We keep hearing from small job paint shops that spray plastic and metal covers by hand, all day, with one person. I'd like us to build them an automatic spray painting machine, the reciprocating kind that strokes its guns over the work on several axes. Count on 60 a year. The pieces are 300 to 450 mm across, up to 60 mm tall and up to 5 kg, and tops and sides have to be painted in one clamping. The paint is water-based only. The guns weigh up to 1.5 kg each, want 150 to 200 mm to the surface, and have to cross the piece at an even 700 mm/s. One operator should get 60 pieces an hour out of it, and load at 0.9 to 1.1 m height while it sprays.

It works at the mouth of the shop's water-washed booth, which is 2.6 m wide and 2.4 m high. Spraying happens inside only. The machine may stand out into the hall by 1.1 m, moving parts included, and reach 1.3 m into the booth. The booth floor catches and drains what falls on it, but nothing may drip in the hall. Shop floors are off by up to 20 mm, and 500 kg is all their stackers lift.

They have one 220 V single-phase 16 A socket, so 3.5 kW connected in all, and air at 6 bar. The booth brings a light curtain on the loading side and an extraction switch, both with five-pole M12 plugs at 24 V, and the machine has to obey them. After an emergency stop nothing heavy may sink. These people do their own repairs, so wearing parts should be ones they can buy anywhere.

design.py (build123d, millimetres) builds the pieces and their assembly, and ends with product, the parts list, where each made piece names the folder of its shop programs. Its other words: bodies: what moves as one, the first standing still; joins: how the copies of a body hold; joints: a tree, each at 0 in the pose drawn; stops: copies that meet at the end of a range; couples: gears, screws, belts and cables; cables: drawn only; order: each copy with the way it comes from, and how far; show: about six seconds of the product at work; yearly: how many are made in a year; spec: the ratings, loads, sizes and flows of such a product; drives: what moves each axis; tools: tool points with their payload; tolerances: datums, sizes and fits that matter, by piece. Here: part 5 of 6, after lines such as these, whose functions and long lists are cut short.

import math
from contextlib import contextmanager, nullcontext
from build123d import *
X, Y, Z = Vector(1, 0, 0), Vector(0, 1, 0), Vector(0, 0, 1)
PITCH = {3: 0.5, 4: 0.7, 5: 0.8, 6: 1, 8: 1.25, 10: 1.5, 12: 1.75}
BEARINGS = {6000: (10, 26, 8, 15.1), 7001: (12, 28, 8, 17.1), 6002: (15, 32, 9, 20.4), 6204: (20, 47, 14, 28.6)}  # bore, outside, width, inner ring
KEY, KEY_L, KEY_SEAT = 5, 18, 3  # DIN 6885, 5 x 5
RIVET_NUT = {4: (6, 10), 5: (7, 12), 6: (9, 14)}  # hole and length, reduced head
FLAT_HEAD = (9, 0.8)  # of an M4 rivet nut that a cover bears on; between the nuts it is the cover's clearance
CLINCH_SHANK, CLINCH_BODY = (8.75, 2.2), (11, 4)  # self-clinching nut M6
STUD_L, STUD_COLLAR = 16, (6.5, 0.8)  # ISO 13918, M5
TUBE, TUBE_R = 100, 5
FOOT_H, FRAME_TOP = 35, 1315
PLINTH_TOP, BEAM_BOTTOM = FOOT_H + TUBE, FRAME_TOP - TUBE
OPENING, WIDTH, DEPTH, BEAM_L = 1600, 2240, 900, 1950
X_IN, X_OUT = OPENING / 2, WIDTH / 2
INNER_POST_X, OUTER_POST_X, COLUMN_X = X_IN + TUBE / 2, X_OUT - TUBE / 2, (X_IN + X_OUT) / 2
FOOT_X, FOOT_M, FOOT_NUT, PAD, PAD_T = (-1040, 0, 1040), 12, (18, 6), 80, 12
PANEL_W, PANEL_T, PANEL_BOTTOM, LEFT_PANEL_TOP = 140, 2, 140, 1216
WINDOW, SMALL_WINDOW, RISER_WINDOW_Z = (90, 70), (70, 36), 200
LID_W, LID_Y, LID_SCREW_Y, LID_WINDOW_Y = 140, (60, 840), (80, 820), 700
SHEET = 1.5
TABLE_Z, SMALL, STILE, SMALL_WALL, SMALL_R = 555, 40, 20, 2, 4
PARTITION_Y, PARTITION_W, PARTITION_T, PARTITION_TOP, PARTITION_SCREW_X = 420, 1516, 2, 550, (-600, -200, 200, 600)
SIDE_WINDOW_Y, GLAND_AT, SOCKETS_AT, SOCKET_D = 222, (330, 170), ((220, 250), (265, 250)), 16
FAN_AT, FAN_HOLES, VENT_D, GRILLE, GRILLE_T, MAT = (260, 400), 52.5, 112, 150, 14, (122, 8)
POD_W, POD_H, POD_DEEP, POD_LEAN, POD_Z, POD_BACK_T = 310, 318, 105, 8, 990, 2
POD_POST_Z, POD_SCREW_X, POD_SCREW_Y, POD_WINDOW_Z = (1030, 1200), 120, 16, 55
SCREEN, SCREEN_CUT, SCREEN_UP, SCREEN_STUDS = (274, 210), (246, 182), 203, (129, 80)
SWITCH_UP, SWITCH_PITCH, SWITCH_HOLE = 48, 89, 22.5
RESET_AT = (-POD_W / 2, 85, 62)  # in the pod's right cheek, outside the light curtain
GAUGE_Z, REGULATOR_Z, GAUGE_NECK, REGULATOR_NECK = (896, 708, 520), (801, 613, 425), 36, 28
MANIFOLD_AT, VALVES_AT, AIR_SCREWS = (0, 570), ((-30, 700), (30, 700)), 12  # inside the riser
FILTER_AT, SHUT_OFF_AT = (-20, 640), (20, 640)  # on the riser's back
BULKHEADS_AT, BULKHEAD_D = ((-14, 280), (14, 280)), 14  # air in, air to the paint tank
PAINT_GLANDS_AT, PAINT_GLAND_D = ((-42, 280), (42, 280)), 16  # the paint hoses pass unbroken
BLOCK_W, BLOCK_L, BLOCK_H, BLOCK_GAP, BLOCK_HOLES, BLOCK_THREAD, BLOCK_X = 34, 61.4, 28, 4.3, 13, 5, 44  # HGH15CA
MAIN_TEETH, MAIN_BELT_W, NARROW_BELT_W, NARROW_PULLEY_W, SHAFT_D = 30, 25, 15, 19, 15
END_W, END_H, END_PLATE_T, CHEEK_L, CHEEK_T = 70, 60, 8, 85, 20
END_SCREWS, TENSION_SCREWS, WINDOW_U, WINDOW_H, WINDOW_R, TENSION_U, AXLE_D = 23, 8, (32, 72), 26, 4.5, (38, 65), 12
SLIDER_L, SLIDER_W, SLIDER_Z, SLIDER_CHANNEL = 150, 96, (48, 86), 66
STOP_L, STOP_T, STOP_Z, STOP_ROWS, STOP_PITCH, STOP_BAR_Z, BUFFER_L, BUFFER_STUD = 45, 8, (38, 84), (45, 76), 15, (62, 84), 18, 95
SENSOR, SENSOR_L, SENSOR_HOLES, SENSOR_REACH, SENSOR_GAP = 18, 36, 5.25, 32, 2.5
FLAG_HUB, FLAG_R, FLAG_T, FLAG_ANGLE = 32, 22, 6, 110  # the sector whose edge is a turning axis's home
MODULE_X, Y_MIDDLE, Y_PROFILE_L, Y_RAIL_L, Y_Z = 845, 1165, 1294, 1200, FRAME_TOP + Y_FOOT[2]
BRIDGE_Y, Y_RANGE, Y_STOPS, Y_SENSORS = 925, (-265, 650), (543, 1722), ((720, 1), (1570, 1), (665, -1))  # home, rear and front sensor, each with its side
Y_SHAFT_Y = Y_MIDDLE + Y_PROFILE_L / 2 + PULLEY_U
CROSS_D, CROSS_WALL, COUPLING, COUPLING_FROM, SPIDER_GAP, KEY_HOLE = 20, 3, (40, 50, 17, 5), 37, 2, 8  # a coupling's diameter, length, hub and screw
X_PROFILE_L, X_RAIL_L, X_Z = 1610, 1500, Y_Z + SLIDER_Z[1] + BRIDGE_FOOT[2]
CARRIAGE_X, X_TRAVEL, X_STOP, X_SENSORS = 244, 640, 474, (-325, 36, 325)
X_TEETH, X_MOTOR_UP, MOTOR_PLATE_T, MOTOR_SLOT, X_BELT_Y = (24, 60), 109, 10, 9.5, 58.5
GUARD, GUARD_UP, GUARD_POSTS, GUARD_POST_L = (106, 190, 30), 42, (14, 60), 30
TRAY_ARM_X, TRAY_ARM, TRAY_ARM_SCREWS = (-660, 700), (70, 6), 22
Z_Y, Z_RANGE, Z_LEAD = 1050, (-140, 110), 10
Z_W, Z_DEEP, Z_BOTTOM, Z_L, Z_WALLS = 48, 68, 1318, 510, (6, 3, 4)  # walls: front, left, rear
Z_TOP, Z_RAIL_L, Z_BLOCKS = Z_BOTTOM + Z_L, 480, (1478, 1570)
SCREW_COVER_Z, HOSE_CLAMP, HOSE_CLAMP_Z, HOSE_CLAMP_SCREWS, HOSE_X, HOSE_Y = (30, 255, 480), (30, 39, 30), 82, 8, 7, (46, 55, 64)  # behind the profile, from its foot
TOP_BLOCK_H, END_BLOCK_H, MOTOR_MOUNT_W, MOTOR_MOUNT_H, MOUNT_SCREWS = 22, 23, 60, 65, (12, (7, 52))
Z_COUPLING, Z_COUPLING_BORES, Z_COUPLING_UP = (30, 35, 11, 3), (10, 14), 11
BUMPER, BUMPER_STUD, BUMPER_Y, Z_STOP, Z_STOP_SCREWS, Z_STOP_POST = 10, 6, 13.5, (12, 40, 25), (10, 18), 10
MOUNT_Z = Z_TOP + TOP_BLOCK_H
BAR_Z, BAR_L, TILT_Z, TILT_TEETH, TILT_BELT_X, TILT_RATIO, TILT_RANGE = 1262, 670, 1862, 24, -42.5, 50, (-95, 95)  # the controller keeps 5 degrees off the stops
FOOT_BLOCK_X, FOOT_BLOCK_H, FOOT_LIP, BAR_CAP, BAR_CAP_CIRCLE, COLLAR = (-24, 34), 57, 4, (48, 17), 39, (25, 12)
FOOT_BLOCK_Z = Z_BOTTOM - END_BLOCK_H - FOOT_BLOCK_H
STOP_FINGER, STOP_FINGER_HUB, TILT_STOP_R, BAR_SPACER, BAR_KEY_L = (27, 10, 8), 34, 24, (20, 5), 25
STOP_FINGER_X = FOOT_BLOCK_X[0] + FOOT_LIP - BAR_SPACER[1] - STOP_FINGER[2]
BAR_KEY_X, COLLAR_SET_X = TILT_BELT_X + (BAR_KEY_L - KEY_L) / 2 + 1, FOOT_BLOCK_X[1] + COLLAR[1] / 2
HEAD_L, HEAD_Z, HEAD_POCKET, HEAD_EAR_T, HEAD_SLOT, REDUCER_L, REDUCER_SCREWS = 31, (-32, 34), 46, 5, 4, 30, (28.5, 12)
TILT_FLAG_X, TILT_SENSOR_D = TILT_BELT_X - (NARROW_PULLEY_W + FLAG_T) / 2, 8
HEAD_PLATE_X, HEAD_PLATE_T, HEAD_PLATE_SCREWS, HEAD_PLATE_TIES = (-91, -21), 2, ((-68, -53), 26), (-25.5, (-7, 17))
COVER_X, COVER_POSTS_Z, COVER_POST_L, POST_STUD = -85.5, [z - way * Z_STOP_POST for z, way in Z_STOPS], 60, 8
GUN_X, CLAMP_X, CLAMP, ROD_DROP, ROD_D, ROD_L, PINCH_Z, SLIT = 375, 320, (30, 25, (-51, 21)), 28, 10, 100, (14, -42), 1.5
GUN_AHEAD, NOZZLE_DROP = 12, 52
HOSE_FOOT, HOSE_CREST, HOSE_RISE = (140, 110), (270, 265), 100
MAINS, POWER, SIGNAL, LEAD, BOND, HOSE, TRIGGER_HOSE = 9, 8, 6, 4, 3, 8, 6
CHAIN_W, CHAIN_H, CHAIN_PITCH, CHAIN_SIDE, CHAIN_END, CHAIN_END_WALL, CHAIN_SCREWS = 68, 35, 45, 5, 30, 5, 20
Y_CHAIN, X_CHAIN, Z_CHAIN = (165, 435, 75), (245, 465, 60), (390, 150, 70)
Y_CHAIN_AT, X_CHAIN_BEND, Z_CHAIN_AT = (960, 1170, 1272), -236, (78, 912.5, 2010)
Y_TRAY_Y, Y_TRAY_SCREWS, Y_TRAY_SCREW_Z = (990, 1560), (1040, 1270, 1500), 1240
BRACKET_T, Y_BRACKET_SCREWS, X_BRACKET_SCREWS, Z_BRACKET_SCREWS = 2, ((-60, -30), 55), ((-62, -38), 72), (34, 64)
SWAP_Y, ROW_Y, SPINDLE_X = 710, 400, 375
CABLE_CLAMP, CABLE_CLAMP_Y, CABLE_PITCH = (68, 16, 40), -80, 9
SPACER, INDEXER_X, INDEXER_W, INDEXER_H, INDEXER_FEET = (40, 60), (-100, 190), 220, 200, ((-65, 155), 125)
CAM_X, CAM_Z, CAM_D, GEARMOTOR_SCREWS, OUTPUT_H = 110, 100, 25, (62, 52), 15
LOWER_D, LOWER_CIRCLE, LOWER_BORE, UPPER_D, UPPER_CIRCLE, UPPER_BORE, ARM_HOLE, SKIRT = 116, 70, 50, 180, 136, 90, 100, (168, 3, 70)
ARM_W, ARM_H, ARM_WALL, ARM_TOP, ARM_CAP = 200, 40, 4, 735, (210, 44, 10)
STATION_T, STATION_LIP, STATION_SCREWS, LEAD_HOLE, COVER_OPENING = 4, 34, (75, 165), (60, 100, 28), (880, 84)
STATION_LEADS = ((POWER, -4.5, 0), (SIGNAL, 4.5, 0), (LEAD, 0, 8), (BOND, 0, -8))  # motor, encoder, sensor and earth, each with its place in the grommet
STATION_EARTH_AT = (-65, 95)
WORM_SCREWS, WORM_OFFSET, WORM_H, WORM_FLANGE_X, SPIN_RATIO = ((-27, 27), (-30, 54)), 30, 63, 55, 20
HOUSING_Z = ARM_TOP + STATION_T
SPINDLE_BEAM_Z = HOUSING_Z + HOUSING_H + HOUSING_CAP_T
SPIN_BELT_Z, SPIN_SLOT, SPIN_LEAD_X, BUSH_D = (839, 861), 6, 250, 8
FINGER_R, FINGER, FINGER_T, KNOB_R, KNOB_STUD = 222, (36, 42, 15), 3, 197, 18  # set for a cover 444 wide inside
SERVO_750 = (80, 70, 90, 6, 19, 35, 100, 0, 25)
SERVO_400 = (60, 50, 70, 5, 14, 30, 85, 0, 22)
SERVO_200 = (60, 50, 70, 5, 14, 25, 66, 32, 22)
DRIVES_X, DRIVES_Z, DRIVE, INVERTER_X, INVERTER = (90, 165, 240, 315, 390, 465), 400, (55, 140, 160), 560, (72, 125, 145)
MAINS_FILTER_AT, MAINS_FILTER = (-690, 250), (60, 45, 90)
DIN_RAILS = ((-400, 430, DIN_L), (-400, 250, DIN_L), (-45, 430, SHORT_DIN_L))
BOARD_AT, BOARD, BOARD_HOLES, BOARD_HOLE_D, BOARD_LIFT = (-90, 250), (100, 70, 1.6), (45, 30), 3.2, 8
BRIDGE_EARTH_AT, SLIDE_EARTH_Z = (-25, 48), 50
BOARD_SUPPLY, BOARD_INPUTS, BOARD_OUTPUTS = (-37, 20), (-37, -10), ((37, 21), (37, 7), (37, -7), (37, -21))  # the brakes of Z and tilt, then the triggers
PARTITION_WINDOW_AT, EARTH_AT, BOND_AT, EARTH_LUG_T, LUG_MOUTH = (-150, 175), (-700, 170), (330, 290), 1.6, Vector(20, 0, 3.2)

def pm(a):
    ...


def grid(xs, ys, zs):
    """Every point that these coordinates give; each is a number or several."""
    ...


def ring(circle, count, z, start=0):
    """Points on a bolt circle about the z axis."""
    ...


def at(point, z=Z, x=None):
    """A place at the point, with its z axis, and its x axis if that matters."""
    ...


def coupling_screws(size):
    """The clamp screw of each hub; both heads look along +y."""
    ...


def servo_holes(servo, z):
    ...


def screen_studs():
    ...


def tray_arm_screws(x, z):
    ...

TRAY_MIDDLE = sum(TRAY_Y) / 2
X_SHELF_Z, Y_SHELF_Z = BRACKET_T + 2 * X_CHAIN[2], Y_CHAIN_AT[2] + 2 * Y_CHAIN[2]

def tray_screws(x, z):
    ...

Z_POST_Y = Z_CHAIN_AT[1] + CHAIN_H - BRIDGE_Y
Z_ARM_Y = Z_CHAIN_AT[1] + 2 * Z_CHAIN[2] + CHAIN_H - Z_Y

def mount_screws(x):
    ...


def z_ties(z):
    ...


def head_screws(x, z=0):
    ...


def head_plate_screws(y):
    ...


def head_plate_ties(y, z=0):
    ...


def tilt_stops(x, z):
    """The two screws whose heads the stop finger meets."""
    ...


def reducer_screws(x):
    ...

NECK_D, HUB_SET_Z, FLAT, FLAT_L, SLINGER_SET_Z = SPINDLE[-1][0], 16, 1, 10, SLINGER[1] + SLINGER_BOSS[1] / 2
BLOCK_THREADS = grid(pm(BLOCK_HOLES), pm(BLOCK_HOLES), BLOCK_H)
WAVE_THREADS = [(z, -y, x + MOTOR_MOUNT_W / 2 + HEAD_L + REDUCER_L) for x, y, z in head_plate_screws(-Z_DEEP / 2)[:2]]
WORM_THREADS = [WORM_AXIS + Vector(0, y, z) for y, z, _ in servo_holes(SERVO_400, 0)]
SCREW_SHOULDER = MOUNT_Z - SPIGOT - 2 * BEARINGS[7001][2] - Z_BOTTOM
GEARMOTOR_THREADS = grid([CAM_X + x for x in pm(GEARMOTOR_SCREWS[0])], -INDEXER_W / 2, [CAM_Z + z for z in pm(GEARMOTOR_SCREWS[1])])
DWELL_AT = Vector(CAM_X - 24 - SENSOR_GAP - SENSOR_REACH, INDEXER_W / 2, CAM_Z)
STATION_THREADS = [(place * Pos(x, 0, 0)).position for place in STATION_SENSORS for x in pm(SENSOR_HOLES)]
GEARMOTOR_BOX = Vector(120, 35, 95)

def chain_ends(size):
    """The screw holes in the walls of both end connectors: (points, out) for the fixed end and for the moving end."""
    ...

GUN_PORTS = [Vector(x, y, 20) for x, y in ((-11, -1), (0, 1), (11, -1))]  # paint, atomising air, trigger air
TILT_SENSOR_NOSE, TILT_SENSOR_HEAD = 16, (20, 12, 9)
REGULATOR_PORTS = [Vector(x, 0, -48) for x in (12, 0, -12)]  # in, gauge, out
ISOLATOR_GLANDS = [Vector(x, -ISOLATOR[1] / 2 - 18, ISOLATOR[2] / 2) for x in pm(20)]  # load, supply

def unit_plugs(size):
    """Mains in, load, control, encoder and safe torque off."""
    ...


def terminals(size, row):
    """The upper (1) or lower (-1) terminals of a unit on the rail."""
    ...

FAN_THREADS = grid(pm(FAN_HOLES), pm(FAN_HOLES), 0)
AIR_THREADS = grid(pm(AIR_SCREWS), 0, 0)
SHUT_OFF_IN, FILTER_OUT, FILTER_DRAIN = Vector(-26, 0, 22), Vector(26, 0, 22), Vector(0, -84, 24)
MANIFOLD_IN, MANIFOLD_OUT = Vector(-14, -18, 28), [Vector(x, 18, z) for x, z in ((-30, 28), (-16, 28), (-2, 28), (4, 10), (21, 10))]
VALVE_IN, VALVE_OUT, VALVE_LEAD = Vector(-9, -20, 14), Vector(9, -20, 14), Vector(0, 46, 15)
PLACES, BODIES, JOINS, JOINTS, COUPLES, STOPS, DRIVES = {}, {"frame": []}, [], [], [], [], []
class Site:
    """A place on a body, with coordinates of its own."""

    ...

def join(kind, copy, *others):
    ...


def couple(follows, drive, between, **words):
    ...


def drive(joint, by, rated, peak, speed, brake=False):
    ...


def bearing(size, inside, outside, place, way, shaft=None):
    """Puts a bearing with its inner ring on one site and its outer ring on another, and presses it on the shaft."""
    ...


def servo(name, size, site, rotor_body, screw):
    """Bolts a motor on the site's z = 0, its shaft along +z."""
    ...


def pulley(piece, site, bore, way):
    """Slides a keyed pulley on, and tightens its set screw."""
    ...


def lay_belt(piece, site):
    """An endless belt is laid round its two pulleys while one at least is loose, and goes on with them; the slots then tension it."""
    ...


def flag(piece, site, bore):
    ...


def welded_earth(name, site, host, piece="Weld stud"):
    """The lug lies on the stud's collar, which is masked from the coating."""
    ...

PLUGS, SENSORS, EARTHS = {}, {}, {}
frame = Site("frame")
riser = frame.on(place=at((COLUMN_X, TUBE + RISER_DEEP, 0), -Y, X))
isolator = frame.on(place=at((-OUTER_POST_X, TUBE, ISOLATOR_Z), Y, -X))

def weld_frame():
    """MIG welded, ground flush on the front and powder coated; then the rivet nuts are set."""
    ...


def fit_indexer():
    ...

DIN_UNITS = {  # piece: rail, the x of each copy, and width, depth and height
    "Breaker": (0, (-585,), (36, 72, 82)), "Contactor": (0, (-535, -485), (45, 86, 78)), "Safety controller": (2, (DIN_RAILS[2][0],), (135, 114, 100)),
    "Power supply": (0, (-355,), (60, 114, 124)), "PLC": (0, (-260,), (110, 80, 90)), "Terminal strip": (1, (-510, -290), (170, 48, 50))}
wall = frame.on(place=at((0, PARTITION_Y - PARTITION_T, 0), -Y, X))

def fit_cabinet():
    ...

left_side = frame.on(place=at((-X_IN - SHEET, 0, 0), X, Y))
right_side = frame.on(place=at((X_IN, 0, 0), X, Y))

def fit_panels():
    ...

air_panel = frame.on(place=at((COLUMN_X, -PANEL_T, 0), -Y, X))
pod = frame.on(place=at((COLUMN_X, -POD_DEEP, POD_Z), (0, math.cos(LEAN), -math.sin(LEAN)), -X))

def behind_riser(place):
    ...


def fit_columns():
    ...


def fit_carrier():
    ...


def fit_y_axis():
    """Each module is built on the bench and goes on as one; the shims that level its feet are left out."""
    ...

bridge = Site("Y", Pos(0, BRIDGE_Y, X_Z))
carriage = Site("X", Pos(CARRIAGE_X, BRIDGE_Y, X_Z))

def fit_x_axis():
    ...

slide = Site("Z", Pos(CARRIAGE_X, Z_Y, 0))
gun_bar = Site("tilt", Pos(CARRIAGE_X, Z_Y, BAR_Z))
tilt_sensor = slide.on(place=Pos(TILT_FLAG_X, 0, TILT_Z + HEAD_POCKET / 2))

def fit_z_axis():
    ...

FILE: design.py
def fit_tilt():
    (left, right), width = FOOT_BLOCK_X, BEARINGS[6002][2]
    along = at((0, 0, 0), X, Z)
    fixed, turning = gun_bar.on("Z", along), gun_bar.on(place=along)
    slide.put("Foot block", Pos(0, 0, FOOT_BLOCK_Z), -Z)
    slide.screws("M5x60", z_ties(FOOT_BLOCK_Z + 8), -Z)
    stops = gun_bar.on("Z").screws("M6x10", tilt_stops(left, 0), -X)
    bearing(6002, turning, fixed, Pos(0, 0, left + FOOT_LIP), Z)  # H7 and h6: cap, spacer and collar shut both bearings in
    fixed.put("Bar sleeve", Pos(0, 0, left + FOOT_LIP + width), Z)
    bearing(6002, turning, fixed, Pos(0, 0, right - width), Z)
    with turning.aside("gun bar", -Z, BAR_L / 2 + 40):
        bar = turning.put("Gun bar")
        turning.put("Bar spacer", Pos(0, 0, left + FOOT_LIP - BAR_SPACER[1]), -Z, BAR_L)
        turning.put("Bar key", Pos(SHAFT_D / 2 - KEY_SEAT, 0, BAR_KEY_X), X, 10)
        finger = turning.put("Stop finger", Pos(0, 0, STOP_FINGER_X), -Z, BAR_L)
        turning.screws("M4x5", [(0, SHAFT_D / 2 + 5, STOP_FINGER_X + STOP_FINGER[2] / 2)], Y, "Set screw")
    STOPS.extend({"joint": "tilt", "at": limit, "between": [finger, head]} for limit, head in zip(TILT_RANGE, stops[::-1]))
    turning.put("Collar", Pos(0, 0, right), Z, BAR_L / 2)
    turning.screws("M6x6", [(SHAFT_D / 2 - FLAT + 6, 0, COLLAR_SET_X)], X, "Set screw")
    fixed.put("Bar cap", Pos(0, 0, right), Z, BAR_L / 2)
    fixed.screws("M3x20", ring(BAR_CAP_CIRCLE, 4, right + BAR_CAP[1] - 3.5, 45), Z)
    head = slide.on(place=Pos(-MOTOR_MOUNT_W / 2, 0, TILT_Z))
    head.put("Tilt head", way=-X)
    head.buttons("M5x12", head_screws(-HEAD_EAR_T), -X)
    motor = head.on(place=at((-HEAD_L - REDUCER_L, 0, 0), X, Z))
    output, rotor = (motor.joint(name, "hinge", (0, 0, 0), Z) for name in ("tilt pulley", "tilt rotor"))
    quarter = Rot(0, 0, 90)
    reach = REDUCER_L + HEAD_L + MOTOR_MOUNT_W / 2
    with motor.aside("tilt reducer", -Z, BAR_L / 2):
        _, generator, cup = motor.step([motor.copy("Wave case"), rotor.copy("Wave generator", quarter), output.copy("Flexspline")], None)
        flag("Tilt flag", output.on(place=Pos(0, 0, reach + TILT_FLAG_X - FLAG_T / 2)), SERVO_200[4])
        upper = pulley("Tilt pulley", output.on(place=Pos(0, 0, reach + TILT_BELT_X)), SERVO_200[4], Z)
        lower = pulley("Bar pulley", turning.on(place=Pos(0, 0, TILT_BELT_X)), SHAFT_D, -Z)
        couple("tilt pulley", "tilt", [upper, lower], belt=lay_belt("Tilt belt", fixed.on(place=Pos(0, 0, TILT_BELT_X))))
    head.screws("M4x30", reducer_screws(10 - HEAD_L - REDUCER_L), -X)
    with tilt_sensor.aside("tilt sensor", Z):
        tilt_sensor.put("Tilt sensor")
        tilt_sensor.put("Sensor nut", Pos(0, 0, HEAD_Z[1] - HEAD_POCKET / 2), -Z, 20)
    front = slide.on(place=Pos(0, -Z_DEEP / 2, TILT_Z))
    front.put("Head plate", way=-Y)
    front.buttons("M3x6", head_plate_screws(-HEAD_PLATE_T), -Y)
    front.buttons("M4x8", head_plate_ties(-HEAD_PLATE_T), -Y)
    couple("tilt rotor", "tilt pulley", [generator, cup], ratio=-TILT_RATIO, unit=True)
    slide.several("Cover post", grid(-Z_W / 2, 0, COVER_POSTS_Z), -X)
    fixed.put("Belt cover", Pos(0, 0, COVER_X), -Z, BAR_L / 2)
    slide.buttons("M4x8", grid(COVER_X, 0, COVER_POSTS_Z), -X)
    drive("tilt", servo("Tilt", SERVO_200, motor.on(place=quarter), "tilt rotor", "M5x16"), 8, 12, 180, brake=True)  # the belt sets both torques
    for side in (-1, 1):
        end = gun_bar.on(place=Pos(side * CLAMP_X, 0, 0))
        clamp = end.put("Gun clamp", way=X * side)
        rod = end.put("Gun rod", at((-side * CLAMP[0] / 2, 0, -ROD_DROP), X * side), X * side)
        end.screws("M5x20", grid(0, 5 - CLAMP[1] / 2, PINCH_Z), -Y)
        join("clamp", clamp, bar, rod)
        gun = gun_bar.on(place=Pos(side * GUN_X, 0, -ROD_DROP))
        gun.step([gun.copy("Gun body"), gun.copy("Air cap", Pos(0, -GUN_AHEAD, 0))], X * side)
        gun.screws("M6x8", [(0, ROD_D / 2 + 8, 0)], Y, "Set screw")


y_chain = frame.on(place=at(Y_CHAIN_AT, Z, -Y))
x_chain = bridge.on(place=Pos(X_CHAIN_BEND, TRAY_MIDDLE, BRACKET_T))
z_chain = Site("X", at(Vector(Z_CHAIN_AT) + X * CARRIAGE_X, Y, -Z))


def chain(site, axis, way=None):
    fixed, moving = ("bend", "run") if axis == "Y" else ("run", "bend")
    site.step([site.copy(f"{axis} chain {fixed}"), site.on(axis).copy(f"{axis} chain {moving}")], way, 150)


def chain_screws(site, holes):
    points, out = holes
    site.buttons("M5x6", [Vector(p) + out * BRACKET_T for p in points], out)


def fit_chains():
    with frame.aside("Y chain", X, 150):
        chain(y_chain, "Y")
        frame.put("Y tray", Pos(X_IN + TUBE, 0, Y_CHAIN_AT[2]), -Z, 30)
        chain_screws(y_chain, chain_ends(Y_CHAIN)[0][0])
        Site("Y").put("Y chain bracket", Pos(MODULE_X + SLIDER_W / 2, BRIDGE_Y, Y_SHELF_Z), -Z, 20)
        chain_screws(y_chain.on("Y"), chain_ends(Y_CHAIN)[1][0])
    frame.buttons("M5x12", grid(X_IN + TUBE + BRACKET_T, Y_TRAY_SCREWS, Y_TRAY_SCREW_Z), X)
    Site("Y").buttons("M5x10", grid(MODULE_X + SLIDER_W / 2 + BRACKET_T, [BRIDGE_Y + y for y in Y_BRACKET_SCREWS[0]], Y_Z + Y_BRACKET_SCREWS[1]), X)
    for x in TRAY_ARM_X:
        bridge.put("Tray arm", Pos(x, 0, 0), -Z)
        bridge.screws("M5x16", tray_arm_screws(x, -TRAY_ARM[1]), -Z)
    with frame.aside("X chain", -Y, 150):
        chain(x_chain, "X")
        bridge.put("X tray", way=-Z)
        chain_screws(x_chain, chain_ends(X_CHAIN)[0][0])
        carriage.put("X chain bracket", Pos(0, -SLIDER_W / 2, 0), Y)
        chain_screws(x_chain.on("X"), chain_ends(X_CHAIN)[1][0])
    bridge.buttons("M5x8", [p for x in TRAY_ARM_X for p in tray_screws(x, BRACKET_T)], Z)
    carriage.buttons("M5x10", grid(X_BRACKET_SCREWS[0], -SLIDER_W / 2 - BRACKET_T, X_BRACKET_SCREWS[1]), -Y)
    carriage.put("Z chain post", Pos(0, 0, SLIDER_Z[1]), Z)
    carriage.buttons("M5x10", grid(Z_BRACKET_SCREWS, 0, SLIDER_Z[1] + BRACKET_T), Z)
    mount = slide.on(place=Pos(0, 0, MOUNT_Z))
    with mount.aside("Z chain arm", X):
        arm = mount.put("Z chain arm")
        welded_earth("slide", mount.on(place=at((Z_CHAIN_AT[0], Z_ARM_Y + BRACKET_T, SLIDE_EARTH_Z), Y, -Z)), arm, "Stainless stud")
    mount.buttons("M5x8", mount_screws(MOTOR_MOUNT_W / 2 + BRACKET_T), X)
    chain(z_chain, "Z", -X)
    for body, end in zip("XZ", chain_ends(Z_CHAIN)):
        chain_screws(z_chain.on(body), end[1])


weld_frame()
gearmotor = fit_indexer()
fit_cabinet()
fit_panels()
fit_carrier()
fit_y_axis()
fit_columns()
fit_x_axis()
fit_z_axis()
fit_chains()


# ======== Cables and hoses

CABLES = []
LANE, BEND_R, SWEEP = (8.5, 8, 1), 28, 500  # across, up and off the divider in the loom; a tight bend; as wide as the run allows
BLACK, BLUE, BRIGHT, LIGHT = "black plastic", "#1c56a8 paint", "steel", "aluminium"
SHEATH, GREY_SHEATH, EARTH = "black rubber", "grey plastic", "green plastic"
RED_HOSE, BLUE_HOSE, WHITE_HOSE = "#c8352c plastic", "#24479c plastic", "#d8dcdc plastic"


def via(site, *points, r=BEND_R):
    """Corners of a cable's way."""
    return [(site.body, Vector(site.point(p)), r) for p in points]


def plug(site, point, way, straight=32):
    """A cable's last straight, and its end at the point."""
    return via(site, Vector(point) + way * straight, point)


def cable(d, finish, *legs):
    """Lays a cable from corner to corner, and rounds each."""
    corners = [corner for leg in legs for corner in leg]
    runs = [b[1] - a[1] for a, b in zip(corners, corners[1:])]
    room = [run.length * (0.95 if k in (0, len(runs) - 1) else 0.5) for k, run in enumerate(runs)]
    ways = [run.normalized() for run in runs]
    through = [(*corners[0][:2], ways[0])]
    for k, (body, point, r) in enumerate(corners[1:-1]):
        reach = min(r * math.tan(math.radians(ways[k].get_angle(ways[k + 1]) / 2)), *room[k:k + 2])
        for p, way in ((point - ways[k] * reach, ways[k]), (point + ways[k + 1] * reach, ways[k + 1])):
            if reach > 1 and (p - through[-1][1]).length > 1:
                through.append((body, p, way))
    through.append((*corners[-1][:2], ways[-1]))
    CABLES.append({"d": d, "finish": finish, "through": [[body, [round(v, 1) for v in p], [round(v, 3) for v in way]] for body, p, way in through]})


def chain_bend(site, body, size):
    return via(site.on(body), *grid(-size[2], 0, (CHAIN_H / 2, CHAIN_H / 2 + 2 * size[2])), r=SWEEP)


RISER_Y, DUCT_Z, Y_RUN_Z, X_RUN_Z, TURN_Y = TUBE + 18, BEAM_BOTTOM + 35, Y_CHAIN_AT[2] + CHAIN_H / 2, BRACKET_T + CHAIN_H / 2, -255
OVER_Z = FRAME_TOP + 20  # the loom lies on the lid, and drops behind the frame into the Y chain
LOOM = [  # cabinet, riser, duct, Y chain, X tray, X chain, Z chain
    *via(frame, (X_IN - 60, SIDE_WINDOW_Y, RISER_WINDOW_Z), (COLUMN_X, SIDE_WINDOW_Y, RISER_WINDOW_Z), (COLUMN_X, RISER_Y, RISER_WINDOW_Z),
         (COLUMN_X, RISER_Y, DUCT_Z), (COLUMN_X, LID_WINDOW_Y, DUCT_Z), (COLUMN_X, LID_WINDOW_Y, OVER_Z), (COLUMN_X, DEPTH + 25, OVER_Z), (COLUMN_X, DEPTH + 75, Y_RUN_Z)),
    *chain_bend(y_chain, "frame", Y_CHAIN),
    *via(bridge, (COLUMN_X, TURN_Y, Y_RUN_Z + 2 * Y_CHAIN[2] - X_Z), (COLUMN_X, TURN_Y, 80), *grid(COLUMN_X, (TRAY_MIDDLE - 66, TRAY_MIDDLE), X_RUN_Z + 4), (X_IN, TRAY_MIDDLE, X_RUN_Z)),
    *chain_bend(x_chain, "X", X_CHAIN),
    *via(carriage, *grid(Z_CHAIN_AT[0], (TRAY_MIDDLE, Z_POST_Y - CHAIN_H / 2), X_RUN_Z + 2 * X_CHAIN[2])),
    *chain_bend(z_chain, "Z", Z_CHAIN),
    *via(slide, (Z_CHAIN_AT[0], Z_ARM_Y - CHAIN_H / 2, Z_TOP - 35))]
RISER_FOOT, RISER_HEAD, LID, Y_END, X_END = 3, 4, 6, 11, 18  # how many of the loom's corners lie up to there


def lane(column, layer):
    """The loom's corners for one cable: its place in the loom turns with every bend."""
    offset, corners = Y * (column * LANE[0] + math.copysign(LANE[2], column)) + Z * layer * LANE[1], []
    ways = [(b[1] - a[1]).normalized() for a, b in zip(LOOM, LOOM[1:])]
    for (body, point, r), before, after in zip(LOOM, ways[:1] + ways, ways + ways[-1:]):
        slip = offset.dot(after) / (1 + before.dot(after))
        corners.append((body, point + offset - before * slip, r))
        offset -= (before + after) * slip
    return corners


def terminal(piece, row, k, copy=0):
    rail, xs, size = DIN_UNITS[piece]
    return Vector(wall.point(Vector(xs[copy], DIN_RAILS[rail][1], 0) + terminals(size, row)[k]))


def safety(k):
    """24 V, the board, the PLC, stop, reset, light curtain, extraction, both station sensors and both contactors' mirror contacts."""
    return terminal("Safety controller", -1, k)


def socket(x, k, z=DRIVES_Z, size=DRIVE):
    return Vector(wall.point(Vector(x, z, 0) + unit_plugs(size)[k]))


def board_terminal(x, y):
    return Vector(wall.point((BOARD_AT[0] + x, BOARD_AT[1] + y, BOARD_LIFT + BOARD[2])))


def from_cabinet(start, way):
    """From a terminal on the partition into a lane."""
    _, y, z = way[0][1]
    return via(frame, start, (start.X, y, start.Z), (start.X + 70, y, z)) + way


def patch(d, finish, start, end, level=305):
    """A lead between two terminals on the partition."""
    y = 250 - 7 * (len(CABLES) % 6)
    down = [(p.X, y, level) for p in (start, end)] if abs(start.X - end.X) > 7 * d else []
    cable(d, finish, via(frame, start, (start.X, y, start.Z), *down, (end.X, y, end.Z), end))


def sensor_plug(site, straight=20):
    return plug(site, (0, SENSOR / 2, SENSOR_REACH - SENSOR_L), -Z, straight)


def earth_lug(name):
    return plug(EARTHS[name], LUG_MOUTH, X, 15)


def wire_earths():
    """Frame and pan from the earth blocks, and one wire through the chains to the bridge and one to the slide with the guns."""
    blocks = [terminal("Terminal strip", -1, k, 1) for k in range(4)]
    for block, name in zip(blocks, ("frame", "pan")):
        end = earth_lug(name)
        _, y, z = end[0][1]
        cable(BOND, EARTH, via(frame, block, (block.X, y, block.Z), (block.X, y, z - 20 * (name == "pan"))), end)
    way, end = lane(-2.5, 0.5)[:Y_END], earth_lug("bridge")
    (x, y, _), (_, near, z) = way[-1][1], end[0][1]
    cable(BOND, EARTH, from_cabinet(blocks[2], way), via(Site("Y"), (x, y, z), (x, near, z)), end[1:])
    way, end = lane(2.5, -0.5), earth_lug("slide")
    cable(BOND, EARTH, from_cabinet(blocks[3], way), via(Site("Z"), (*tuple(end[0][1])[:2], way[-1][1].Z)), end[1:])


def wire_cabinet():
    load, supply = (plug(isolator, gland, -Y, 45) for gland in ISOLATOR_GLANDS)
    _, y, z = supply[0][1]
    cable(MAINS, SHEATH, via(frame, (-X_OUT - 30, y, z)), supply)
    inside, block = TUBE + 15 - X_OUT, terminal("Terminal strip", -1, 10)
    cable(MAINS, SHEATH, load[::-1], via(frame, (inside, y, TABLE_Z + 85), (inside, y, GLAND_AT[1]), (inside, *GLAND_AT), (block.X, *GLAND_AT), (block.X, GLAND_AT[0], block.Z), block))
    patch(SIGNAL, SHEATH, terminal("Terminal strip", 1, 10), terminal("Breaker", 1, 1), 365)
    mains = [socket(MAINS_FILTER_AT[0], k, MAINS_FILTER_AT[1], MAINS_FILTER) for k in range(4)]
    for k, name in enumerate(("partition", "left side")):
        end, block = earth_lug(name), terminal("Terminal strip", -1, 11 + k)
        cable(BOND, EARTH, via(frame, block, (block.X, 350 - 20 * k, block.Z), (end[0][1].X, 350 - 20 * k, end[0][1].Z - 30 * k)), end)
    patch(SIGNAL, SHEATH, terminal("Breaker", -1, 1), mains[0], 330)
    patch(SIGNAL, SHEATH, mains[1], terminal("Contactor", 1, 0), 330)
    patch(SIGNAL, SHEATH, mains[3], terminal("Power supply", 1, 0), 330)
    patch(SIGNAL, SHEATH, terminal("Contactor", -1, 0), terminal("Contactor", 1, 0, 1), 355)
    patch(SIGNAL, SHEATH, terminal("Contactor", -1, 0, 1), terminal("Terminal strip", 1, 0, 1), 330)
    patch(LEAD, GREY_SHEATH, terminal("Power supply", -1, 0), terminal("Terminal strip", 1, 0))
    patch(LEAD, GREY_SHEATH, terminal("Terminal strip", 1, 1), safety(0))
    patch(SIGNAL, GREY_SHEATH, terminal("Terminal strip", 1, 2), terminal("PLC", -1, 0))
    for k in (0, 1):
        patch(LEAD, GREY_SHEATH, terminal("Safety controller", 1, k), terminal("Contactor", -1, 2, k), 350)
        patch(LEAD, GREY_SHEATH, terminal("Contactor", 1, 2, k), safety(9 + k), 330)
    patch(LEAD, GREY_SHEATH, safety(1), board_terminal(*BOARD_SUPPLY))
    patch(SIGNAL, GREY_SHEATH, safety(2), terminal("PLC", -1, 7), 330)
    for k, place in enumerate(SOCKETS_AT):
        start, end = safety(5 + k), Vector(left_side.point((*place, 10)))
        cable(LEAD, GREY_SHEATH, via(frame, start, (start.X, end.Y, start.Z), (start.X, end.Y, end.Z), end))
    patch(SIGNAL, GREY_SHEATH, terminal("PLC", -1, 8), board_terminal(*BOARD_INPUTS))
    for k, finish in enumerate(("red plastic", BLACK)):
        fan, supply = Vector(left_side.point((FAN_AT[0] + 40 + 4 * k, FAN_AT[1] - 54, SHEET + 25))), terminal("Terminal strip", 1, 3 + k)
        cable(2, finish, via(frame, supply, (supply.X, fan.Y, supply.Z), (supply.X, fan.Y, fan.Z), fan))
    for k, (x, size) in enumerate([*[(x, DRIVE) for x in DRIVES_X], (INVERTER_X, INVERTER)]):
        patch(SIGNAL, SHEATH, terminal("Terminal strip", 1, 2 + k, 1), socket(x, 0, size=size), 312)
        patch(SIGNAL, GREY_SHEATH, terminal("PLC", 1, k), socket(x, 2, size=size), 505)
        patch(LEAD, GREY_SHEATH, terminal("Safety controller", 1, 2 + k), socket(x, 4, size=size), 498)

def wire_carrier():
    """Through the partition and up the hollow column, where the cables twist by half a turn."""
    x, z = PARTITION_WINDOW_AT

    def behind(start, k, y, row=0):
        height = z + row * CABLE_PITCH
        return via(frame, start, (start.X, 245, start.Z), (start.X, 245, height), (x + CABLE_PITCH * k, 245, height), (x + CABLE_PITCH * k, y, height))

    level, above = ARM_TOP - ARM_H + 13, HOUSING_Z + WORM_H / 2
    for n, (row, side) in enumerate((("front", 1), ("rear", -1))):
        station = Site("swap", Pos(0, SWAP_Y, 0) * Rot(0, 0, 90 - 90 * side) * Pos(0, -ROW_Y, 0))
        starts = (socket(DRIVES_X[4 + n], 1), socket(DRIVES_X[4 + n], 3), terminal("Terminal strip", 1, 12 + n), terminal("Terminal strip", -1, 4 + n, 1))
        ends = [plug(motor, mouth, Y, LEAD_HOLE[1] - WORM_OFFSET - mouth.Y) for motor, mouth in PLUGS[f"{row} rotor"]]
        arch = SPINDLE_BEAM_Z + 32
        ends.append(via(station, (SPIN_LEAD_X, LEAD_HOLE[1] + STATION_LEADS[2][2], above), (SPIN_LEAD_X, 0, above), (SPIN_LEAD_X, 0, arch), (SPIN_LEAD_X + 32, 0, arch)) + sensor_plug(SENSORS["Spin sensor"][n], 15))
        ends.append(via(station, (10, STATION_EARTH_AT[1], above)) + earth_lug(row))
        for k, ((d, dx, dy), finish, start, end) in enumerate(zip(STATION_LEADS, (SHEATH, SHEATH, GREY_SHEATH, EARTH), starts, ends)):
            across, out = CABLE_PITCH * (k % 2 - 0.5), 5 + 8 * (k // 2)
            y, hole, lift = SWAP_Y - side * out, Vector(LEAD_HOLE[0] + dx, LEAD_HOLE[1] + dy, level), Z * 7 * (k // 2)
            cable(d, finish, behind(start, k % 2 - 2 * n, y, -(k // 2)), via(frame, (side * across, y, z - CABLE_PITCH * (k // 2))),
                  via(station, Vector(across, ROW_Y - out, level) + lift, Vector(across, ROW_Y - 120, level) + lift, hole + Y * 110, hole, (hole.X, hole.Y, above)), end)
        end = sensor_plug(SENSORS["Station sensor"][n], 45)
        cable(LEAD, GREY_SHEATH, behind(safety(7 + n), -n, 480, 1), via(frame, (x - n * CABLE_PITCH, 480, end[0][1].Z)), end)
    box = plug(gearmotor, GEARMOTOR_BOX, -X, 35)
    cable(POWER, SHEATH, behind(socket(INVERTER_X, 1, size=INVERTER), 2, 480), via(frame, (x + 2 * CABLE_PITCH, 480, 420), (box[0][1].X, box[0][1].Y, 420)), box)
    end = sensor_plug(SENSORS["Dwell sensor"][0])
    cable(LEAD, GREY_SHEATH, behind(terminal("Terminal strip", -1, 13), -3, end[0][1].Y), via(frame, (x - 3 * CABLE_PITCH, end[0][1].Y, end[0][1].Z)), end[1:])


def wire_pod():
    window = POD_Z + POD_WINDOW_Z
    ends = [(SIGNAL, plug(pod, (0, SCREEN_UP - SCREEN_CUT[1] / 2, 28), -Y, 34))] + [(LEAD, plug(pod, (x, SWITCH_UP, 44), Z, 22)) for x in (SWITCH_PITCH, 0, -SWITCH_PITCH)]
    ends.append((LEAD, plug(pod, Vector(RESET_AT) + X * 44, X, 22)))
    starts = [terminal("PLC", -1, k) for k in (1, 2, 3)] + [safety(3), safety(4)]
    for k, ((d, end), column, start) in enumerate(zip(ends, (0.5, -2.5, -0.5, 2.5, 1.5), starts)):
        way = lane(column, -2)[:RISER_FOOT]
        x, y, _ = way[-1][1]
        inside = [(x, 0, window - 6)] if k == 2 else [(x, -25, window)] if k else []
        cable(d, GREY_SHEATH, from_cabinet(start, way), via(frame, (x, y, window), *inside), end)
    for k, (place, column) in enumerate(zip(VALVES_AT, (-3.5, 3.5))):
        way, end = lane(column, -2)[:RISER_FOOT], plug(riser, Vector(*place, SHEET) + VALVE_LEAD, Y, 20)
        x, y, _ = way[-1][1]
        cable(LEAD, GREY_SHEATH, from_cabinet(board_terminal(*BOARD_OUTPUTS[3 - k]), way), via(frame, (x, y, end[0][1].Z)), end)


def wire_gantry():
    for k, (d, (motor, mouth)) in enumerate(zip((POWER, SIGNAL), PLUGS["Y rotor"])):
        way, end = lane(3.5, 1 - 2 * k)[:LID], plug(motor, mouth, Y, 95 + 10 * k)
        x, low = X_OUT - TUBE - 12 + 10 * k, end[0][1].Z
        cable(d, SHEATH, from_cabinet(socket(DRIVES_X[0], 1 + 2 * k), way),
              via(frame, (x, DEPTH - 60, FRAME_TOP + 8), (x, DEPTH + 40, FRAME_TOP + 8), (x, DEPTH + 60, low), (X_IN + TUBE + 8, DEPTH + 200, low), (X_IN + TUBE + 8, Y_SHAFT_Y, low)), end)
    for k, site in enumerate(SENSORS["Y sensor"]):
        way, end = lane(-3.5, k - 1)[:LID - 1], sensor_plug(site, 19)
        (x, y, _), (_, far, z) = way[-1][1], end[0][1]
        along = [(x, y, z)] + (grid(X_IN + TUBE, (y, far), z) if far > DEPTH else [])
        cable(LEAD, GREY_SHEATH, from_cabinet(terminal("Terminal strip", -1, k), way), via(frame, *along), end)
    for k, (d, (motor, mouth)) in enumerate(zip((POWER, SIGNAL), PLUGS["X rotor"])):
        way = lane(2.5 - k, 1)[:Y_END]
        x, y, _ = way[-1][1]
        end = plug(motor, mouth, Y, 27)
        under = end[0][1] - Z * 50
        cable(d, SHEATH, from_cabinet(socket(DRIVES_X[1], 1 + 2 * k), way), via(Site("Y"), (x, y, under.Z), under), end)
    for k, site in enumerate(SENSORS["X sensor"]):
        way, end = lane(-2.5, k - 1)[:Y_END], sensor_plug(site, 56 + 5 * k)
        _, y, z = way[-1][1]
        beside = X_IN + TUBE - 5 * k
        cable(LEAD, GREY_SHEATH, from_cabinet(terminal("Terminal strip", -1, 3 + k), way), via(Site("Y"), (beside, y, z), (beside, end[0][1].Y, X_Z - 14), (end[0][1].X + 60, end[0][1].Y, X_Z - 14)), end)
    for k, site in enumerate(SENSORS["Z sensor"]):
        cable(LEAD, GREY_SHEATH, from_cabinet(terminal("Terminal strip", -1, 6 + k), lane(2.5, -k)[:X_END]), sensor_plug(site, 70))
    starts = (socket(DRIVES_X[2], 1), socket(DRIVES_X[2], 3), board_terminal(*BOARD_OUTPUTS[0]), socket(DRIVES_X[3], 1), socket(DRIVES_X[3], 3), board_terminal(*BOARD_OUTPUTS[1]))
    places = ((1.5, 0), (1.5, -1), (0.25, 1), (0.5, 0), (0.5, -1), (0.85, 1))  # the two brake leads share a lane
    for k, (d, start, place, (motor, mouth)) in enumerate(zip((POWER, SIGNAL, LEAD) * 2, starts, places, PLUGS["Z screw"] + PLUGS["tilt rotor"])):
        way, end = lane(*place), plug(motor, mouth, Y, (34, 50, 42, 45, 45, 57)[k])
        (x, _, z), (left, _, height), y = way[-1][1], end[0][1], Z_Y + 85 + 9 * (k % 3)
        cable(d, SHEATH, from_cabinet(start, way), via(Site("Z"), (x, y, z), (left, y, z if k < 3 else height), *[(left, y - 25, height - 60)] * (k < 3)), end)
    way, end = lane(-2.5, -0.5), plug(tilt_sensor, (0, TILT_SENSOR_HEAD[1] / 2, TILT_SENSOR_NOSE + TILT_SENSOR_HEAD[2] / 2), Y, 60)
    (x, _, z), (left, y, _) = way[-1][1], end[0][1]
    cable(LEAD, GREY_SHEATH, from_cabinet(terminal("Terminal strip", -1, 8), way), via(Site("Z"), (x, y + 10, z - 10), (left, y + 10, z - 10)), end)


def lay_hoses():
    """Air in, shut-off valve, filter and manifold; then atomising air for each gun and air for the paint tank through the regulators, and trigger air through the valves."""
    bulkheads = [plug(riser, (*place, 18), Z, 30)[::-1] for place in BULKHEADS_AT]
    outlets = [Vector(*MANIFOLD_AT, SHEET) + port for port in MANIFOLD_OUT]
    cable(HOSE, BLUE_HOSE, plug(behind_riser(SHUT_OFF_AT), SHUT_OFF_IN, -X, 140))
    start, end = plug(behind_riser(FILTER_AT), FILTER_OUT, X, 30)[::-1], plug(riser, (*BULKHEADS_AT[0], -14), -Z, 40)
    x, y, z = end[0][1]
    cable(HOSE, BLUE_HOSE, start, via(frame, (start[1][1].X, y, z + 150), (x, y, z + 70)), end)
    start = plug(behind_riser(FILTER_AT), FILTER_DRAIN, -Y, 40)[::-1]
    cable(TRIGGER_HOSE, WHITE_HOSE, start, via(frame, *grid(start[0][1].X, 3 * TUBE, (TABLE_Z - 130, PLINTH_TOP + 65)), *grid(start[0][1].X, DEPTH + 60, (PLINTH_TOP + 25, FOOT_H))))  # it drains in the booth
    cable(HOSE, BLUE_HOSE, bulkheads[0], plug(riser, Vector(*MANIFOLD_AT, SHEET) + MANIFOLD_IN, -Y, 100))
    regulated = []
    for k, (gauge, height) in enumerate(zip(GAUGE_Z, REGULATOR_Z)):
        supply, tapping, out = (plug(air_panel, Vector(0, height, -PANEL_T) + port, -Z, straight) for port, straight in zip(REGULATOR_PORTS, (28 + 9 * k, 20, 28 + 9 * k)))
        start = plug(riser, outlets[k], Y, 50 - 10 * k)[::-1]
        cable(HOSE, BLUE_HOSE, start, via(frame, *grid(COLUMN_X + 50, (start[1][1].Y, supply[0][1].Y), start[1][1].Z)), supply)
        cable(LEAD, BLUE_HOSE, tapping[::-1], plug(air_panel, (0, gauge, -34), -Z, 36))
        regulated.append(out[::-1])
    cable(HOSE, BLUE_HOSE, regulated[2], via(frame, (COLUMN_X + BULKHEADS_AT[1][0], regulated[2][1][1].Y, BULKHEADS_AT[1][1])), bulkheads[1][:1])
    for k, side in enumerate((-1, 1)):
        valve = Vector(*VALVES_AT[k], SHEET)
        cable(TRIGGER_HOSE, WHITE_HOSE, plug(riser, outlets[3 + k], Y, 20)[::-1], plug(riser, valve + VALVE_IN, -Y, 20))
        sources = (via(riser, *grid(*PAINT_GLANDS_AT[k], (-140, 40))), regulated[k], plug(riser, valve + VALVE_OUT, -Y, 20)[::-1])
        gun = gun_bar.on(place=Pos(side * GUN_X, 0, -ROD_DROP))
        for layer, (finish, source, port) in enumerate(zip((RED_HOSE, BLUE_HOSE, WHITE_HOSE), sources, GUN_PORTS)):
            way = lane(-1 - side / 2, layer - 1)[RISER_HEAD - 1:]
            x, y, _ = way[0][1]
            rise = [(x, y, source[1][1].Z)] if layer == 2 else [(x, y, POD_Z - 100)] if layer else [(x, y - 6, PAINT_GLANDS_AT[k][1] + 80)]
            back, lift = HOSE_Y[layer], 3 - 4 * layer
            cable(HOSE if layer < 2 else TRIGGER_HOSE, finish, source, via(frame, *rise), way,
                  via(slide, (side * HOSE_X + 45, back, Z_TOP - 120), (side * HOSE_X, back, Z_TOP - 240), (side * HOSE_X, back, BAR_Z + lift), (side * HOSE_FOOT[k], back, BAR_Z + lift + 4), r=SWEEP),
                  via(gun_bar, (side * HOSE_CREST[k], 9 * layer, HOSE_RISE + lift), r=SWEEP), via(gun, port + Z * 65, port, r=SWEEP))


wire_cabinet()
wire_carrier()
wire_pod()
wire_gantry()
lay_hoses()
wire_earths()

# ======== What each piece is

STEEL, MILD_SHEET, STAINLESS, ALUMINIUM = "mild steel S235", "steel DC01", "stainless steel 304", "aluminium 6061-T6"
GREY, ORANGE = "#c4c8c4 paint", "#e2451b paint"
MADE = {
    (STEEL, GREY): "Plinth rail, Mitred rail, Outrigger, Bearer, Side rail, Post, Pod post, Left beam, Right beam, Tie, Beam cap, Gusset plate, Gusset arch, Gusset tip, Gusset heel, Foot pad, Panel lug, "
                   "Indexer plate, Stile, Front rail, Centre post, Upright, Table side, Table rail, Column, Lower flange, Upper flange, Skirt, Swap arm, Arm floor, Arm cap",
    (MILD_SHEET, GREY): "Riser, Hatch, Duct, Left side, Right side, Rear panel, Pod back, Y tray",
    (MILD_SHEET, ORANGE): "Left panel, Air panel, Duct lid, Front panel, Pod, X tray",
    ("galvanised steel DX51D", "zinc steel"): "Cabinet floor, Partition, Partition strip, Sensor dog, Limit dog, Station flag",
    (STEEL, "zinc steel"): "Tilt flag, Spindle flag, Stop finger",
    (STAINLESS, "stainless steel"): "Pan, Pan angle, Standpipe, Drain, Hub cover, Station cover, Box beam, Spindle, Gun bar, Gun rod, Cross shaft, Housing cap, X chain bracket, Y chain bracket, Z chain post, Z chain arm",
    ("steel C45", "blackened steel"): "Left shaft, Right shaft, Bridge shaft",
    ("aluminium 6063-T6", "aluminium"): "Left profile, Right profile, Bridge profile, Z profile",
    ("aluminium 5052-H32", "aluminium"): "End cover, Side cover, Belt cover, Belt guard, Screw cover, Head plate, Station tray, Spindle beam, Fixture stop, Tray arm",
    (ALUMINIUM, "aluminium"): "Module foot, Bridge foot, Idler cheek, Left cheek, Right cheek, Tension block, End plate, Tension plate, Saddle, Y slider, X slider, Stop cheek, Stop bar, Gearbox adapter, "
                              "Motor plate, Carriage plate, Nut arm, Z stop, Top block, Motor mount, End block, Foot block, Bar sleeve, Bar spacer, Bar cap, Tilt head, Gun clamp, Indexer spacer, Spindle housing, "
                              "Spindle sleeve, Fixture hub, Fixture bar",
    ("acetal (POM)", "#c9b880 plastic"): "Slinger",
    ("rubber NBR", "black rubber"): "Hub gasket",
    ("FR4", "green plastic"): "Interface board"}
PIECES = {name: {"folder": name.lower().replace(" ", "_"), "material": material, "finish": finish} for (material, finish), names in MADE.items() for name in names.split(", ")}


def thread(male, d, points, out, depth, pitch=None):
    """Threads that run from these points against out."""
    return [{"male": male, "d": d, "pitch": pitch or PITCH[d], "from": list(Vector(p)), "to": list(Vector(p) - out * depth)} for p in points]


def bought(name, material, **pieces):
    """The pieces of one bought unit, each as (finish, grams, threads...)."""
    for piece, (finish, grams, *threads) in pieces.items():
        PIECES[piece.replace("_", " ")] = {"bought": name, "material": material, "finish": finish, "grams": grams, **({"threads": sum(threads, [])} if threads else {})}


def set_thread(bore):
    return thread(False, 4, [(0, bore / 2, 0)], -Y, 5.5)


O = [(0, 0, 0)]
for piece in sorted(PLACES.keys() - PIECES.keys()):
    kind, _, size = piece.rpartition(" ")
    if standard := {"Screw": "ISO4762", "Button screw": "ISO7380", "Hex screw": "ISO4017", "Set screw": "ISO4026", "Nut": "ISO4032", "Thin nut": "ISO4035", "Stud": "STUD"}.get(kind):
        PIECES[piece] = {"bought": f"{standard} {size}"}
    elif kind in ("Inner ring", "Outer ring") and size != "7001":
        PIECES[piece] = {"bought": f"BEARING {size}"}
PIECES.update({"Idler axle": {"bought": f"ISO2338 {AXLE_D}x{END_W}"}, "Standoff": {"bought": f"STANDOFF M3x{BOARD_LIFT + PARTITION_T}"}})
bought("angular contact ball bearing 7001, 12 x 28 x 8", "steel", Inner_ring_7001=(BRIGHT, 7), Outer_ring_7001=(BRIGHT, 15))
for m, grams in ((4, 1.2), (5, 2), (6, 4)):
    bought(f"blind rivet nut M{m}, reduced head, knurled", "steel", **{f"Rivet_nut_M{m}": ("zinc steel", grams, thread(False, m, O, Z, RIVET_NUT[m][1]))})
bought("blind rivet nut M4, flat head, knurled", "steel", Flat_rivet_nut_M4=("zinc steel", 1.5, thread(False, 4, [(0, 0, FLAT_HEAD[1])], Z, FLAT_HEAD[1] + RIVET_NUT[4][1])))
bought("parallel key DIN 6885 A 5 x 5 x 18", "steel", Key=(BRIGHT, 3))
bought("parallel key DIN 6885 A 5 x 5 x 25", "steel", Bar_key=(BRIGHT, 5))
bought("parallel key DIN 6885 A 5 x 5 x 40", "steel", Long_key=(BRIGHT, 8))
for piece, material, finish in (("Weld_stud", "mild steel S235", "copper"), ("Stainless_stud", STAINLESS, "stainless steel")):
    bought(f"weld stud ISO 13918 PT M5 x 16, {material}", material, **{piece: (finish, 2.4, thread(True, 5, [(0, 0, STUD_L)], Z, STUD_L - STUD_COLLAR[1]))})
bought("serrated flange nut DIN 6923 M5", "steel", Flange_nut=("zinc steel", 2, thread(False, 5, O, -Z, 5)))
bought("earth lug M5, ring terminal with serrated lock washer", "copper", Earth_lug=("tin", 1.5))
bought("strain relief grommet for four cables, 28 x 8", "rubber EPDM", Lead_grommet=("black rubber", 4))
bought("grommet for one lead, 8 x 3", "rubber EPDM", Lead_bush=("black rubber", 0.5))
bought("cable clamp, split block for nine cables", "PA6", Cable_clamp=(BLACK, 40))
bought("hose clamp, split block for six hoses", "PA6", Hose_clamp=(BLACK, 28))
bought("hexagon spacer M4 x 60, male and female", "steel", Cover_post=("zinc steel", 19, thread(True, 4, O, Z, POST_STUD), thread(False, 4, [(0, 0, COVER_POST_L)], Z, 10)))
bought("hexagon spacer M4 x 30, male and female", "steel", Guard_post=("zinc steel", 10, thread(True, 4, O, Z, POST_STUD), thread(False, 4, [(0, 0, GUARD_POST_L)], Z, 10)))
bought("shaft collar DIN 705 A15", "steel", Collar=(BRIGHT, 29, thread(False, 6, [(COLLAR[0] / 2, 0, COLLAR[1] / 2)], X, 5)))
bought("bearing lock nut M12 x 1, self-locking", "steel", Lock_nut=("blackened steel", 15, thread(False, 12, O, -Z, 8, 1)))
bought("V-ring seal V-14A, FKM", "rubber FKM", V_ring=("black rubber", 1))
bought("levelling foot M12 x 60, base 80, with a non-slip pad", "steel", Levelling_foot=("blackened steel", 360, thread(True, FOOT_M, [(0, 0, 70)], Z, 54)))
bought("star knob 36 with steel stud M6 x 18", "PA6-GF30", Star_knob=(BLACK, 18, thread(True, 6, O, Z, KNOB_STUD)))
bought("self-clinching nut M6, knurled", "stainless steel A2", Clinch_nut=("stainless steel", 2.6, thread(False, 6, [(0, 0, CLINCH_BODY[1])], Z, CLINCH_BODY[1] + CLINCH_SHANK[1])))
bought("stop bolt M8 x 95 with urethane buffer", "steel", Buffer=("#8a8550 plastic", 38, thread(True, 8, [(0, 0, -BUFFER_L)], Z, BUFFER_STUD)))
bought("bumper 10 x 10, urethane on a steel stud M4", "steel", Bumper=(BLACK, 2, thread(True, 4, O, Z, BUMPER_STUD)))
for axis, length in (("Y", Y_RAIL_L), ("X", X_RAIL_L), ("Z", Z_RAIL_L)):
    bought(f"linear guide HGR15 x {length} with HGH15CA ball blocks", "steel", **{f"{axis}_rail": (BRIGHT, round(1.45 * length)), f"{axis}_block": (BRIGHT, 180, thread(False, 4, BLOCK_THREADS, Z, BLOCK_THREAD))})
for piece, teeth, width, bore, grams in (("Main_pulley", MAIN_TEETH, MAIN_BELT_W, SHAFT_D, 115), ("Spindle_pulley", MAIN_TEETH, 15, SHAFT_D, 75), ("Gearbox_pulley", MAIN_TEETH, 15, SERVO_400[4], 76),
                                         ("Motor_pulley", X_TEETH[0], 15, SERVO_750[4], 36), ("Bar_pulley", TILT_TEETH, 15, SHAFT_D, 44), ("Tilt_pulley", TILT_TEETH, 15, SERVO_200[4], 45)):
    bought(f"timing pulley HTD 5M, {teeth} teeth, for a belt {width} wide, bore {bore} with keyway", "aluminium", **{piece: (LIGHT, grams, set_thread(bore))})
bought("timing pulley HTD 5M, 60 teeth, for a belt 15 wide, bore 15 with keyway, four holes in its web", "aluminium", Large_pulley=(LIGHT, 310, set_thread(SHAFT_D)))
bought("idler pulley HTD 5M, 30 teeth, on two sealed ball bearings, bore 12", "aluminium", Idler_wheel=(LIGHT, 95), Idler_hub=(BRIGHT, 55))
for piece, name, grams in (("Y_belt", "open timing belt HTD 5M-25, steel cord, 2930 long", 350), ("X_belt", "open timing belt HTD 5M-25, steel cord, 3560 long", 425), ("Motor_belt", "timing belt 435-5M-15", 25),
                           ("Tilt_belt", "timing belt 1320-5M-15", 75), ("Spin_belt", "timing belt 900-5M-15", 50)):
    bought(name, "rubber", **{piece: ("black rubber", grams)})
for piece, size, name, grams in (("Coupling", COUPLING, "40 x 50, bores 15 and 20, 21 Nm", (55, 47, 6)), ("Z_coupling", Z_COUPLING, "30 x 35, bores 10 and 14, 12 Nm", (21, 19, 3))):
    name, clamp_thread = f"backlash-free jaw coupling with clamp hubs, {name}", thread(False, size[3], [(x, -0.75, z) for x, _, z in coupling_screws(size)[:1]], Y, 8)
    bought(name, "aluminium", **{piece: (LIGHT, grams[0], clamp_thread), f"{piece}_hub": (LIGHT, grams[1], clamp_thread)})
    bought(name, "TPU", **{f"{piece}_spider": ("red plastic", grams[2])})
bought("AC servo motor 220 V 750 W, 2.39 Nm, 3000 rpm, 80 flange, 17-bit encoder", "aluminium", Axis_stator=(LIGHT, 1950), Axis_rotor=(BRIGHT, 750), Axis_encoder=(BLACK, 150))
bought("AC servo motor 220 V 400 W, 1.27 Nm, 3000 rpm, 60 flange, 17-bit encoder", "aluminium", Spin_stator=(LIGHT, 950), Spin_rotor=(BRIGHT, 380), Spin_encoder=(BLACK, 90))
bought("AC servo motor 220 V 400 W with 24 V spring brake, 1.27 Nm, 3000 rpm, 60 flange, 17-bit encoder", "aluminium", Z_stator=(LIGHT, 920), Z_rotor=(BRIGHT, 400), Z_brake=("#8d9094 paint", 430), Z_encoder=(BLACK, 80))
bought("AC servo motor 220 V 200 W with 24 V spring brake, 0.64 Nm, 3000 rpm, 60 flange, 17-bit encoder", "aluminium", Tilt_stator=(LIGHT, 620), Tilt_rotor=(BRIGHT, 290), Tilt_brake=("#8d9094 paint", 430), Tilt_encoder=(BLACK, 90))
bought("planetary gearbox size 80, 5:1", "steel", Planetary_case=(LIGHT, 1500, thread(False, 6, servo_holes(SERVO_750, 0), -Z, 16)), Planetary_sun=(BRIGHT, 220), Planetary_carrier=(BRIGHT, 700))
bought("strain wave reducer size 17, flat, 50:1, with housing", "steel", Wave_case=(LIGHT, 330, thread(False, 5, servo_holes(SERVO_200, 0), -Z, 12), thread(False, 3, WAVE_THREADS, Y, 6)), Wave_generator=(BRIGHT, 90), Flexspline=(BRIGHT, 65))
bought("worm gearbox size 030, 20:1", "aluminium", Worm_case=(LIGHT, 800, thread(False, 5, WORM_THREADS, X, 12)), Worm=(BRIGHT, 200), Worm_wheel=(BRIGHT, 300))
bought("ball screw 16 x 10, C7, with nut and machined ends", "steel", Ball_screw=(BRIGHT, 800, thread(True, 12, [(0, 0, SCREW_SHOULDER + 26)], Z, 11, 1)), Ball_nut=(BRIGHT, 210))
bought("cam indexer gearbox size 110, two stops, hollow output", "cast iron", Indexer_case=("#50606c paint", 27000, thread(False, 8, GEARMOTOR_THREADS, -Y, 18), thread(False, 3, [DWELL_AT + Z * z for z in pm(SENSOR_HOLES)], Y, 8),
       thread(False, 3, STATION_THREADS, Z, 8)), Indexer_turret=(BRIGHT, 8000, thread(False, 8, ring(LOWER_CIRCLE, 6, INDEXER_H + OUTPUT_H), Z, 16)), Indexer_cam=(BRIGHT, 5000))
bought("worm gear motor 220 V three-phase 400 W, 80:1, with spring brake", "aluminium", Gearmotor_case=("#50606c paint", 11500), Gearmotor_output=(BRIGHT, 1200))
for axis, size in (("Y", Y_CHAIN), ("X", X_CHAIN), ("Z", Z_CHAIN)):
    ends = [sum((thread(False, 5, points, out, CHAIN_END_WALL) for points, out in end), []) for end in chain_ends(size)]
    run, bend = (1, 0) if axis == "Y" else (0, 1)
    bought(f"cable chain 25 x 57, R{size[2]}, with dividers; end connectors with tie combs and steel inserts M5", "PA6-GF30",
           **{f"{axis}_chain_run": (BLACK, size[run] + 50, ends[run]), f"{axis}_chain_bend": (BLACK, size[bend] + 3 * size[2], ends[bend])})
bought("automatic spray gun, nozzle 1 mm, 0.6 MPa", "aluminium", Gun_body=(BLUE, 380, thread(False, 6, [(0, 14, 0)], Y, 9)), Air_cap=("blackened steel", 70))
for piece, finish in (("Y_sensor", "red plastic"), ("X_sensor", "#7a2a28 plastic"), ("Z_sensor", BLACK), ("Dwell_sensor", "red plastic"), ("Station_sensor", "red plastic"), ("Spin_sensor", "red plastic")):
    bought("inductive proximity sensor 18 x 18, flush, range 4 mm, 24 V", "ABS", **{piece: (finish, 25)})
bought("inductive proximity sensor M8 x 1 with a side lead, flush, range 2 mm, 24 V", "brass", Tilt_sensor=(BLACK, 12, thread(True, TILT_SENSOR_D, O, -Z, TILT_SENSOR_NOSE, 1)))
bought("pressure gauge 40, 0 to 1 MPa, rear port", "steel", Gauge=("chrome", 60, thread(True, GAUGE_NECK, O, Z, 24, 1.5)), Dial=("white plastic", 2), Pointer=(BLACK, 0.2))
bought("air pressure regulator G1/4, 0.05 to 0.85 MPa", "aluminium", Regulator=(BLACK, 160, thread(True, REGULATOR_NECK, O, -Z, 11, 1.5)), Regulator_knob=("#2f5590 plastic", 8))
for piece, name, handle, finish in (("Selector", "selector switch 22 mm, 24 V", "Selector_handle", BLACK), ("Stop_switch", "emergency stop switch 22 mm, two channels", "Stop_button", "red plastic"),
                                    ("Reset_switch", "push-button switch 22 mm, 24 V", "Reset_button", "#2f5590 plastic")):
    bought(name, "PA6", **{piece: ("chrome", 45, thread(True, 22, O, Z, 14, 1)), handle: (finish, 8)})
bought("mains isolator switch in its box, IP65, two poles, 230 V 25 A, for padlocks", "PC", Isolator=("grey plastic", 330), Isolator_handle=("red plastic", 30))
RINGS = {"Gauge nut": (GAUGE_NECK, 6, 1.5), "Regulator nut": (REGULATOR_NECK, 6, 1.5), "Switch nut": (22, 6, 1), "Gland nut": (20, 5, 1.5), "Bulkhead nut": (BULKHEAD_D, 4, 1),
         "Ring nut": (SOCKET_D, 4, 1.5), "Sensor nut": (TILT_SENSOR_D, 3, 1)}
for piece, (d, height, pitch) in RINGS.items():
    bought(f"ring nut M{d} x {pitch}", "PA6-GF30", **{piece: (BLACK, round(d * height / 55, 1), thread(False, d, O, -Z, height, pitch))})
bought("touchscreen 10 inch, 24 V 8 W", "ABS", Touchscreen=("#69727f plastic", 1250, thread(True, 4, screen_studs(), Z, 10)), Display=("#25282c plastic", 150))
bought("servo drive 220 V, 750 W, with safe torque off", "PC-ABS V0", Servo_drive=("#33363a plastic", 1000))
bought("inverter 220 V 400 W, with brake output and safe torque off", "PC-ABS V0", Inverter=("#4a4e54 plastic", 1100))
bought("mains filter 250 V 20 A", "steel", Mains_filter=("zinc steel", 450))
bought("DIN rail EN 60715 35 x 7.5", "steel", DIN_rail=("zinc steel", 150), Short_DIN_rail=("zinc steel", 62))
for piece, name, finish, grams in (("Breaker", "residual current circuit breaker 230 V C16, 30 mA, type F, two poles", "white", 220), ("Contactor", "contactor 230 V 25 A, coil 24 V, with a mirror contact", "grey", 380),
                                   ("Safety_controller", "safety controller 24 V, 16 inputs, 8 two-channel outputs with delay", "yellow", 620),
                                   ("Power_supply", "power supply 230 V to 24 V 5 A", "grey", 600), ("PLC", "PLC 24 V with six pulse axes", "white", 450), ("Terminal_strip", "terminal strip, 28 terminals with earth blocks", "grey", 260)):
    bought(f"{name}, with DIN rail clip", "PA6 V0", **{piece: (f"{finish} plastic", grams)})
bought("fan 24 V 3 W, 120 x 25", "PBT-GF30", Fan=(BLACK, 160, thread(False, 4, FAN_THREADS, -Z, 12)))
bought("filter grille 150 with its mat, IP54", "ABS V0", Filter_grille=("grey plastic", 110))
bought("filter grille 150 with its mat, IP54", "felt", Filter_mat=("white plastic", 4))
bought("cable gland M20", "PA6", Gland=("grey plastic", 12, thread(True, 20, O, Z, 10, 1.5)))
bought("cable gland M16", "PA6", Paint_gland=("grey plastic", 8, thread(True, PAINT_GLAND_D, O, Z, 10, 1.5)))
bought("panel socket M12, five poles, 24 V", "brass", Socket=("nickel", 22, thread(True, SOCKET_D, O, Z, 10, 1.5)))
bought("bulkhead push-in fitting M14 for 8 mm hose", "brass", Bulkhead_fitting=("nickel", 38, thread(True, BULKHEAD_D, O, Z, 17, 1)))
for piece, name, grams in (("Air_filter", "air filter G1/4, 5 micron, with float drain", 190), ("Shut-off_valve", "shut-off and vent valve G1/4, for a padlock", 170), ("Air_manifold", "air manifold with six push-in ports", 150)):
    bought(name, "aluminium", **{piece: (LIGHT, grams, thread(False, 4, AIR_THREADS, -Z, 10))})
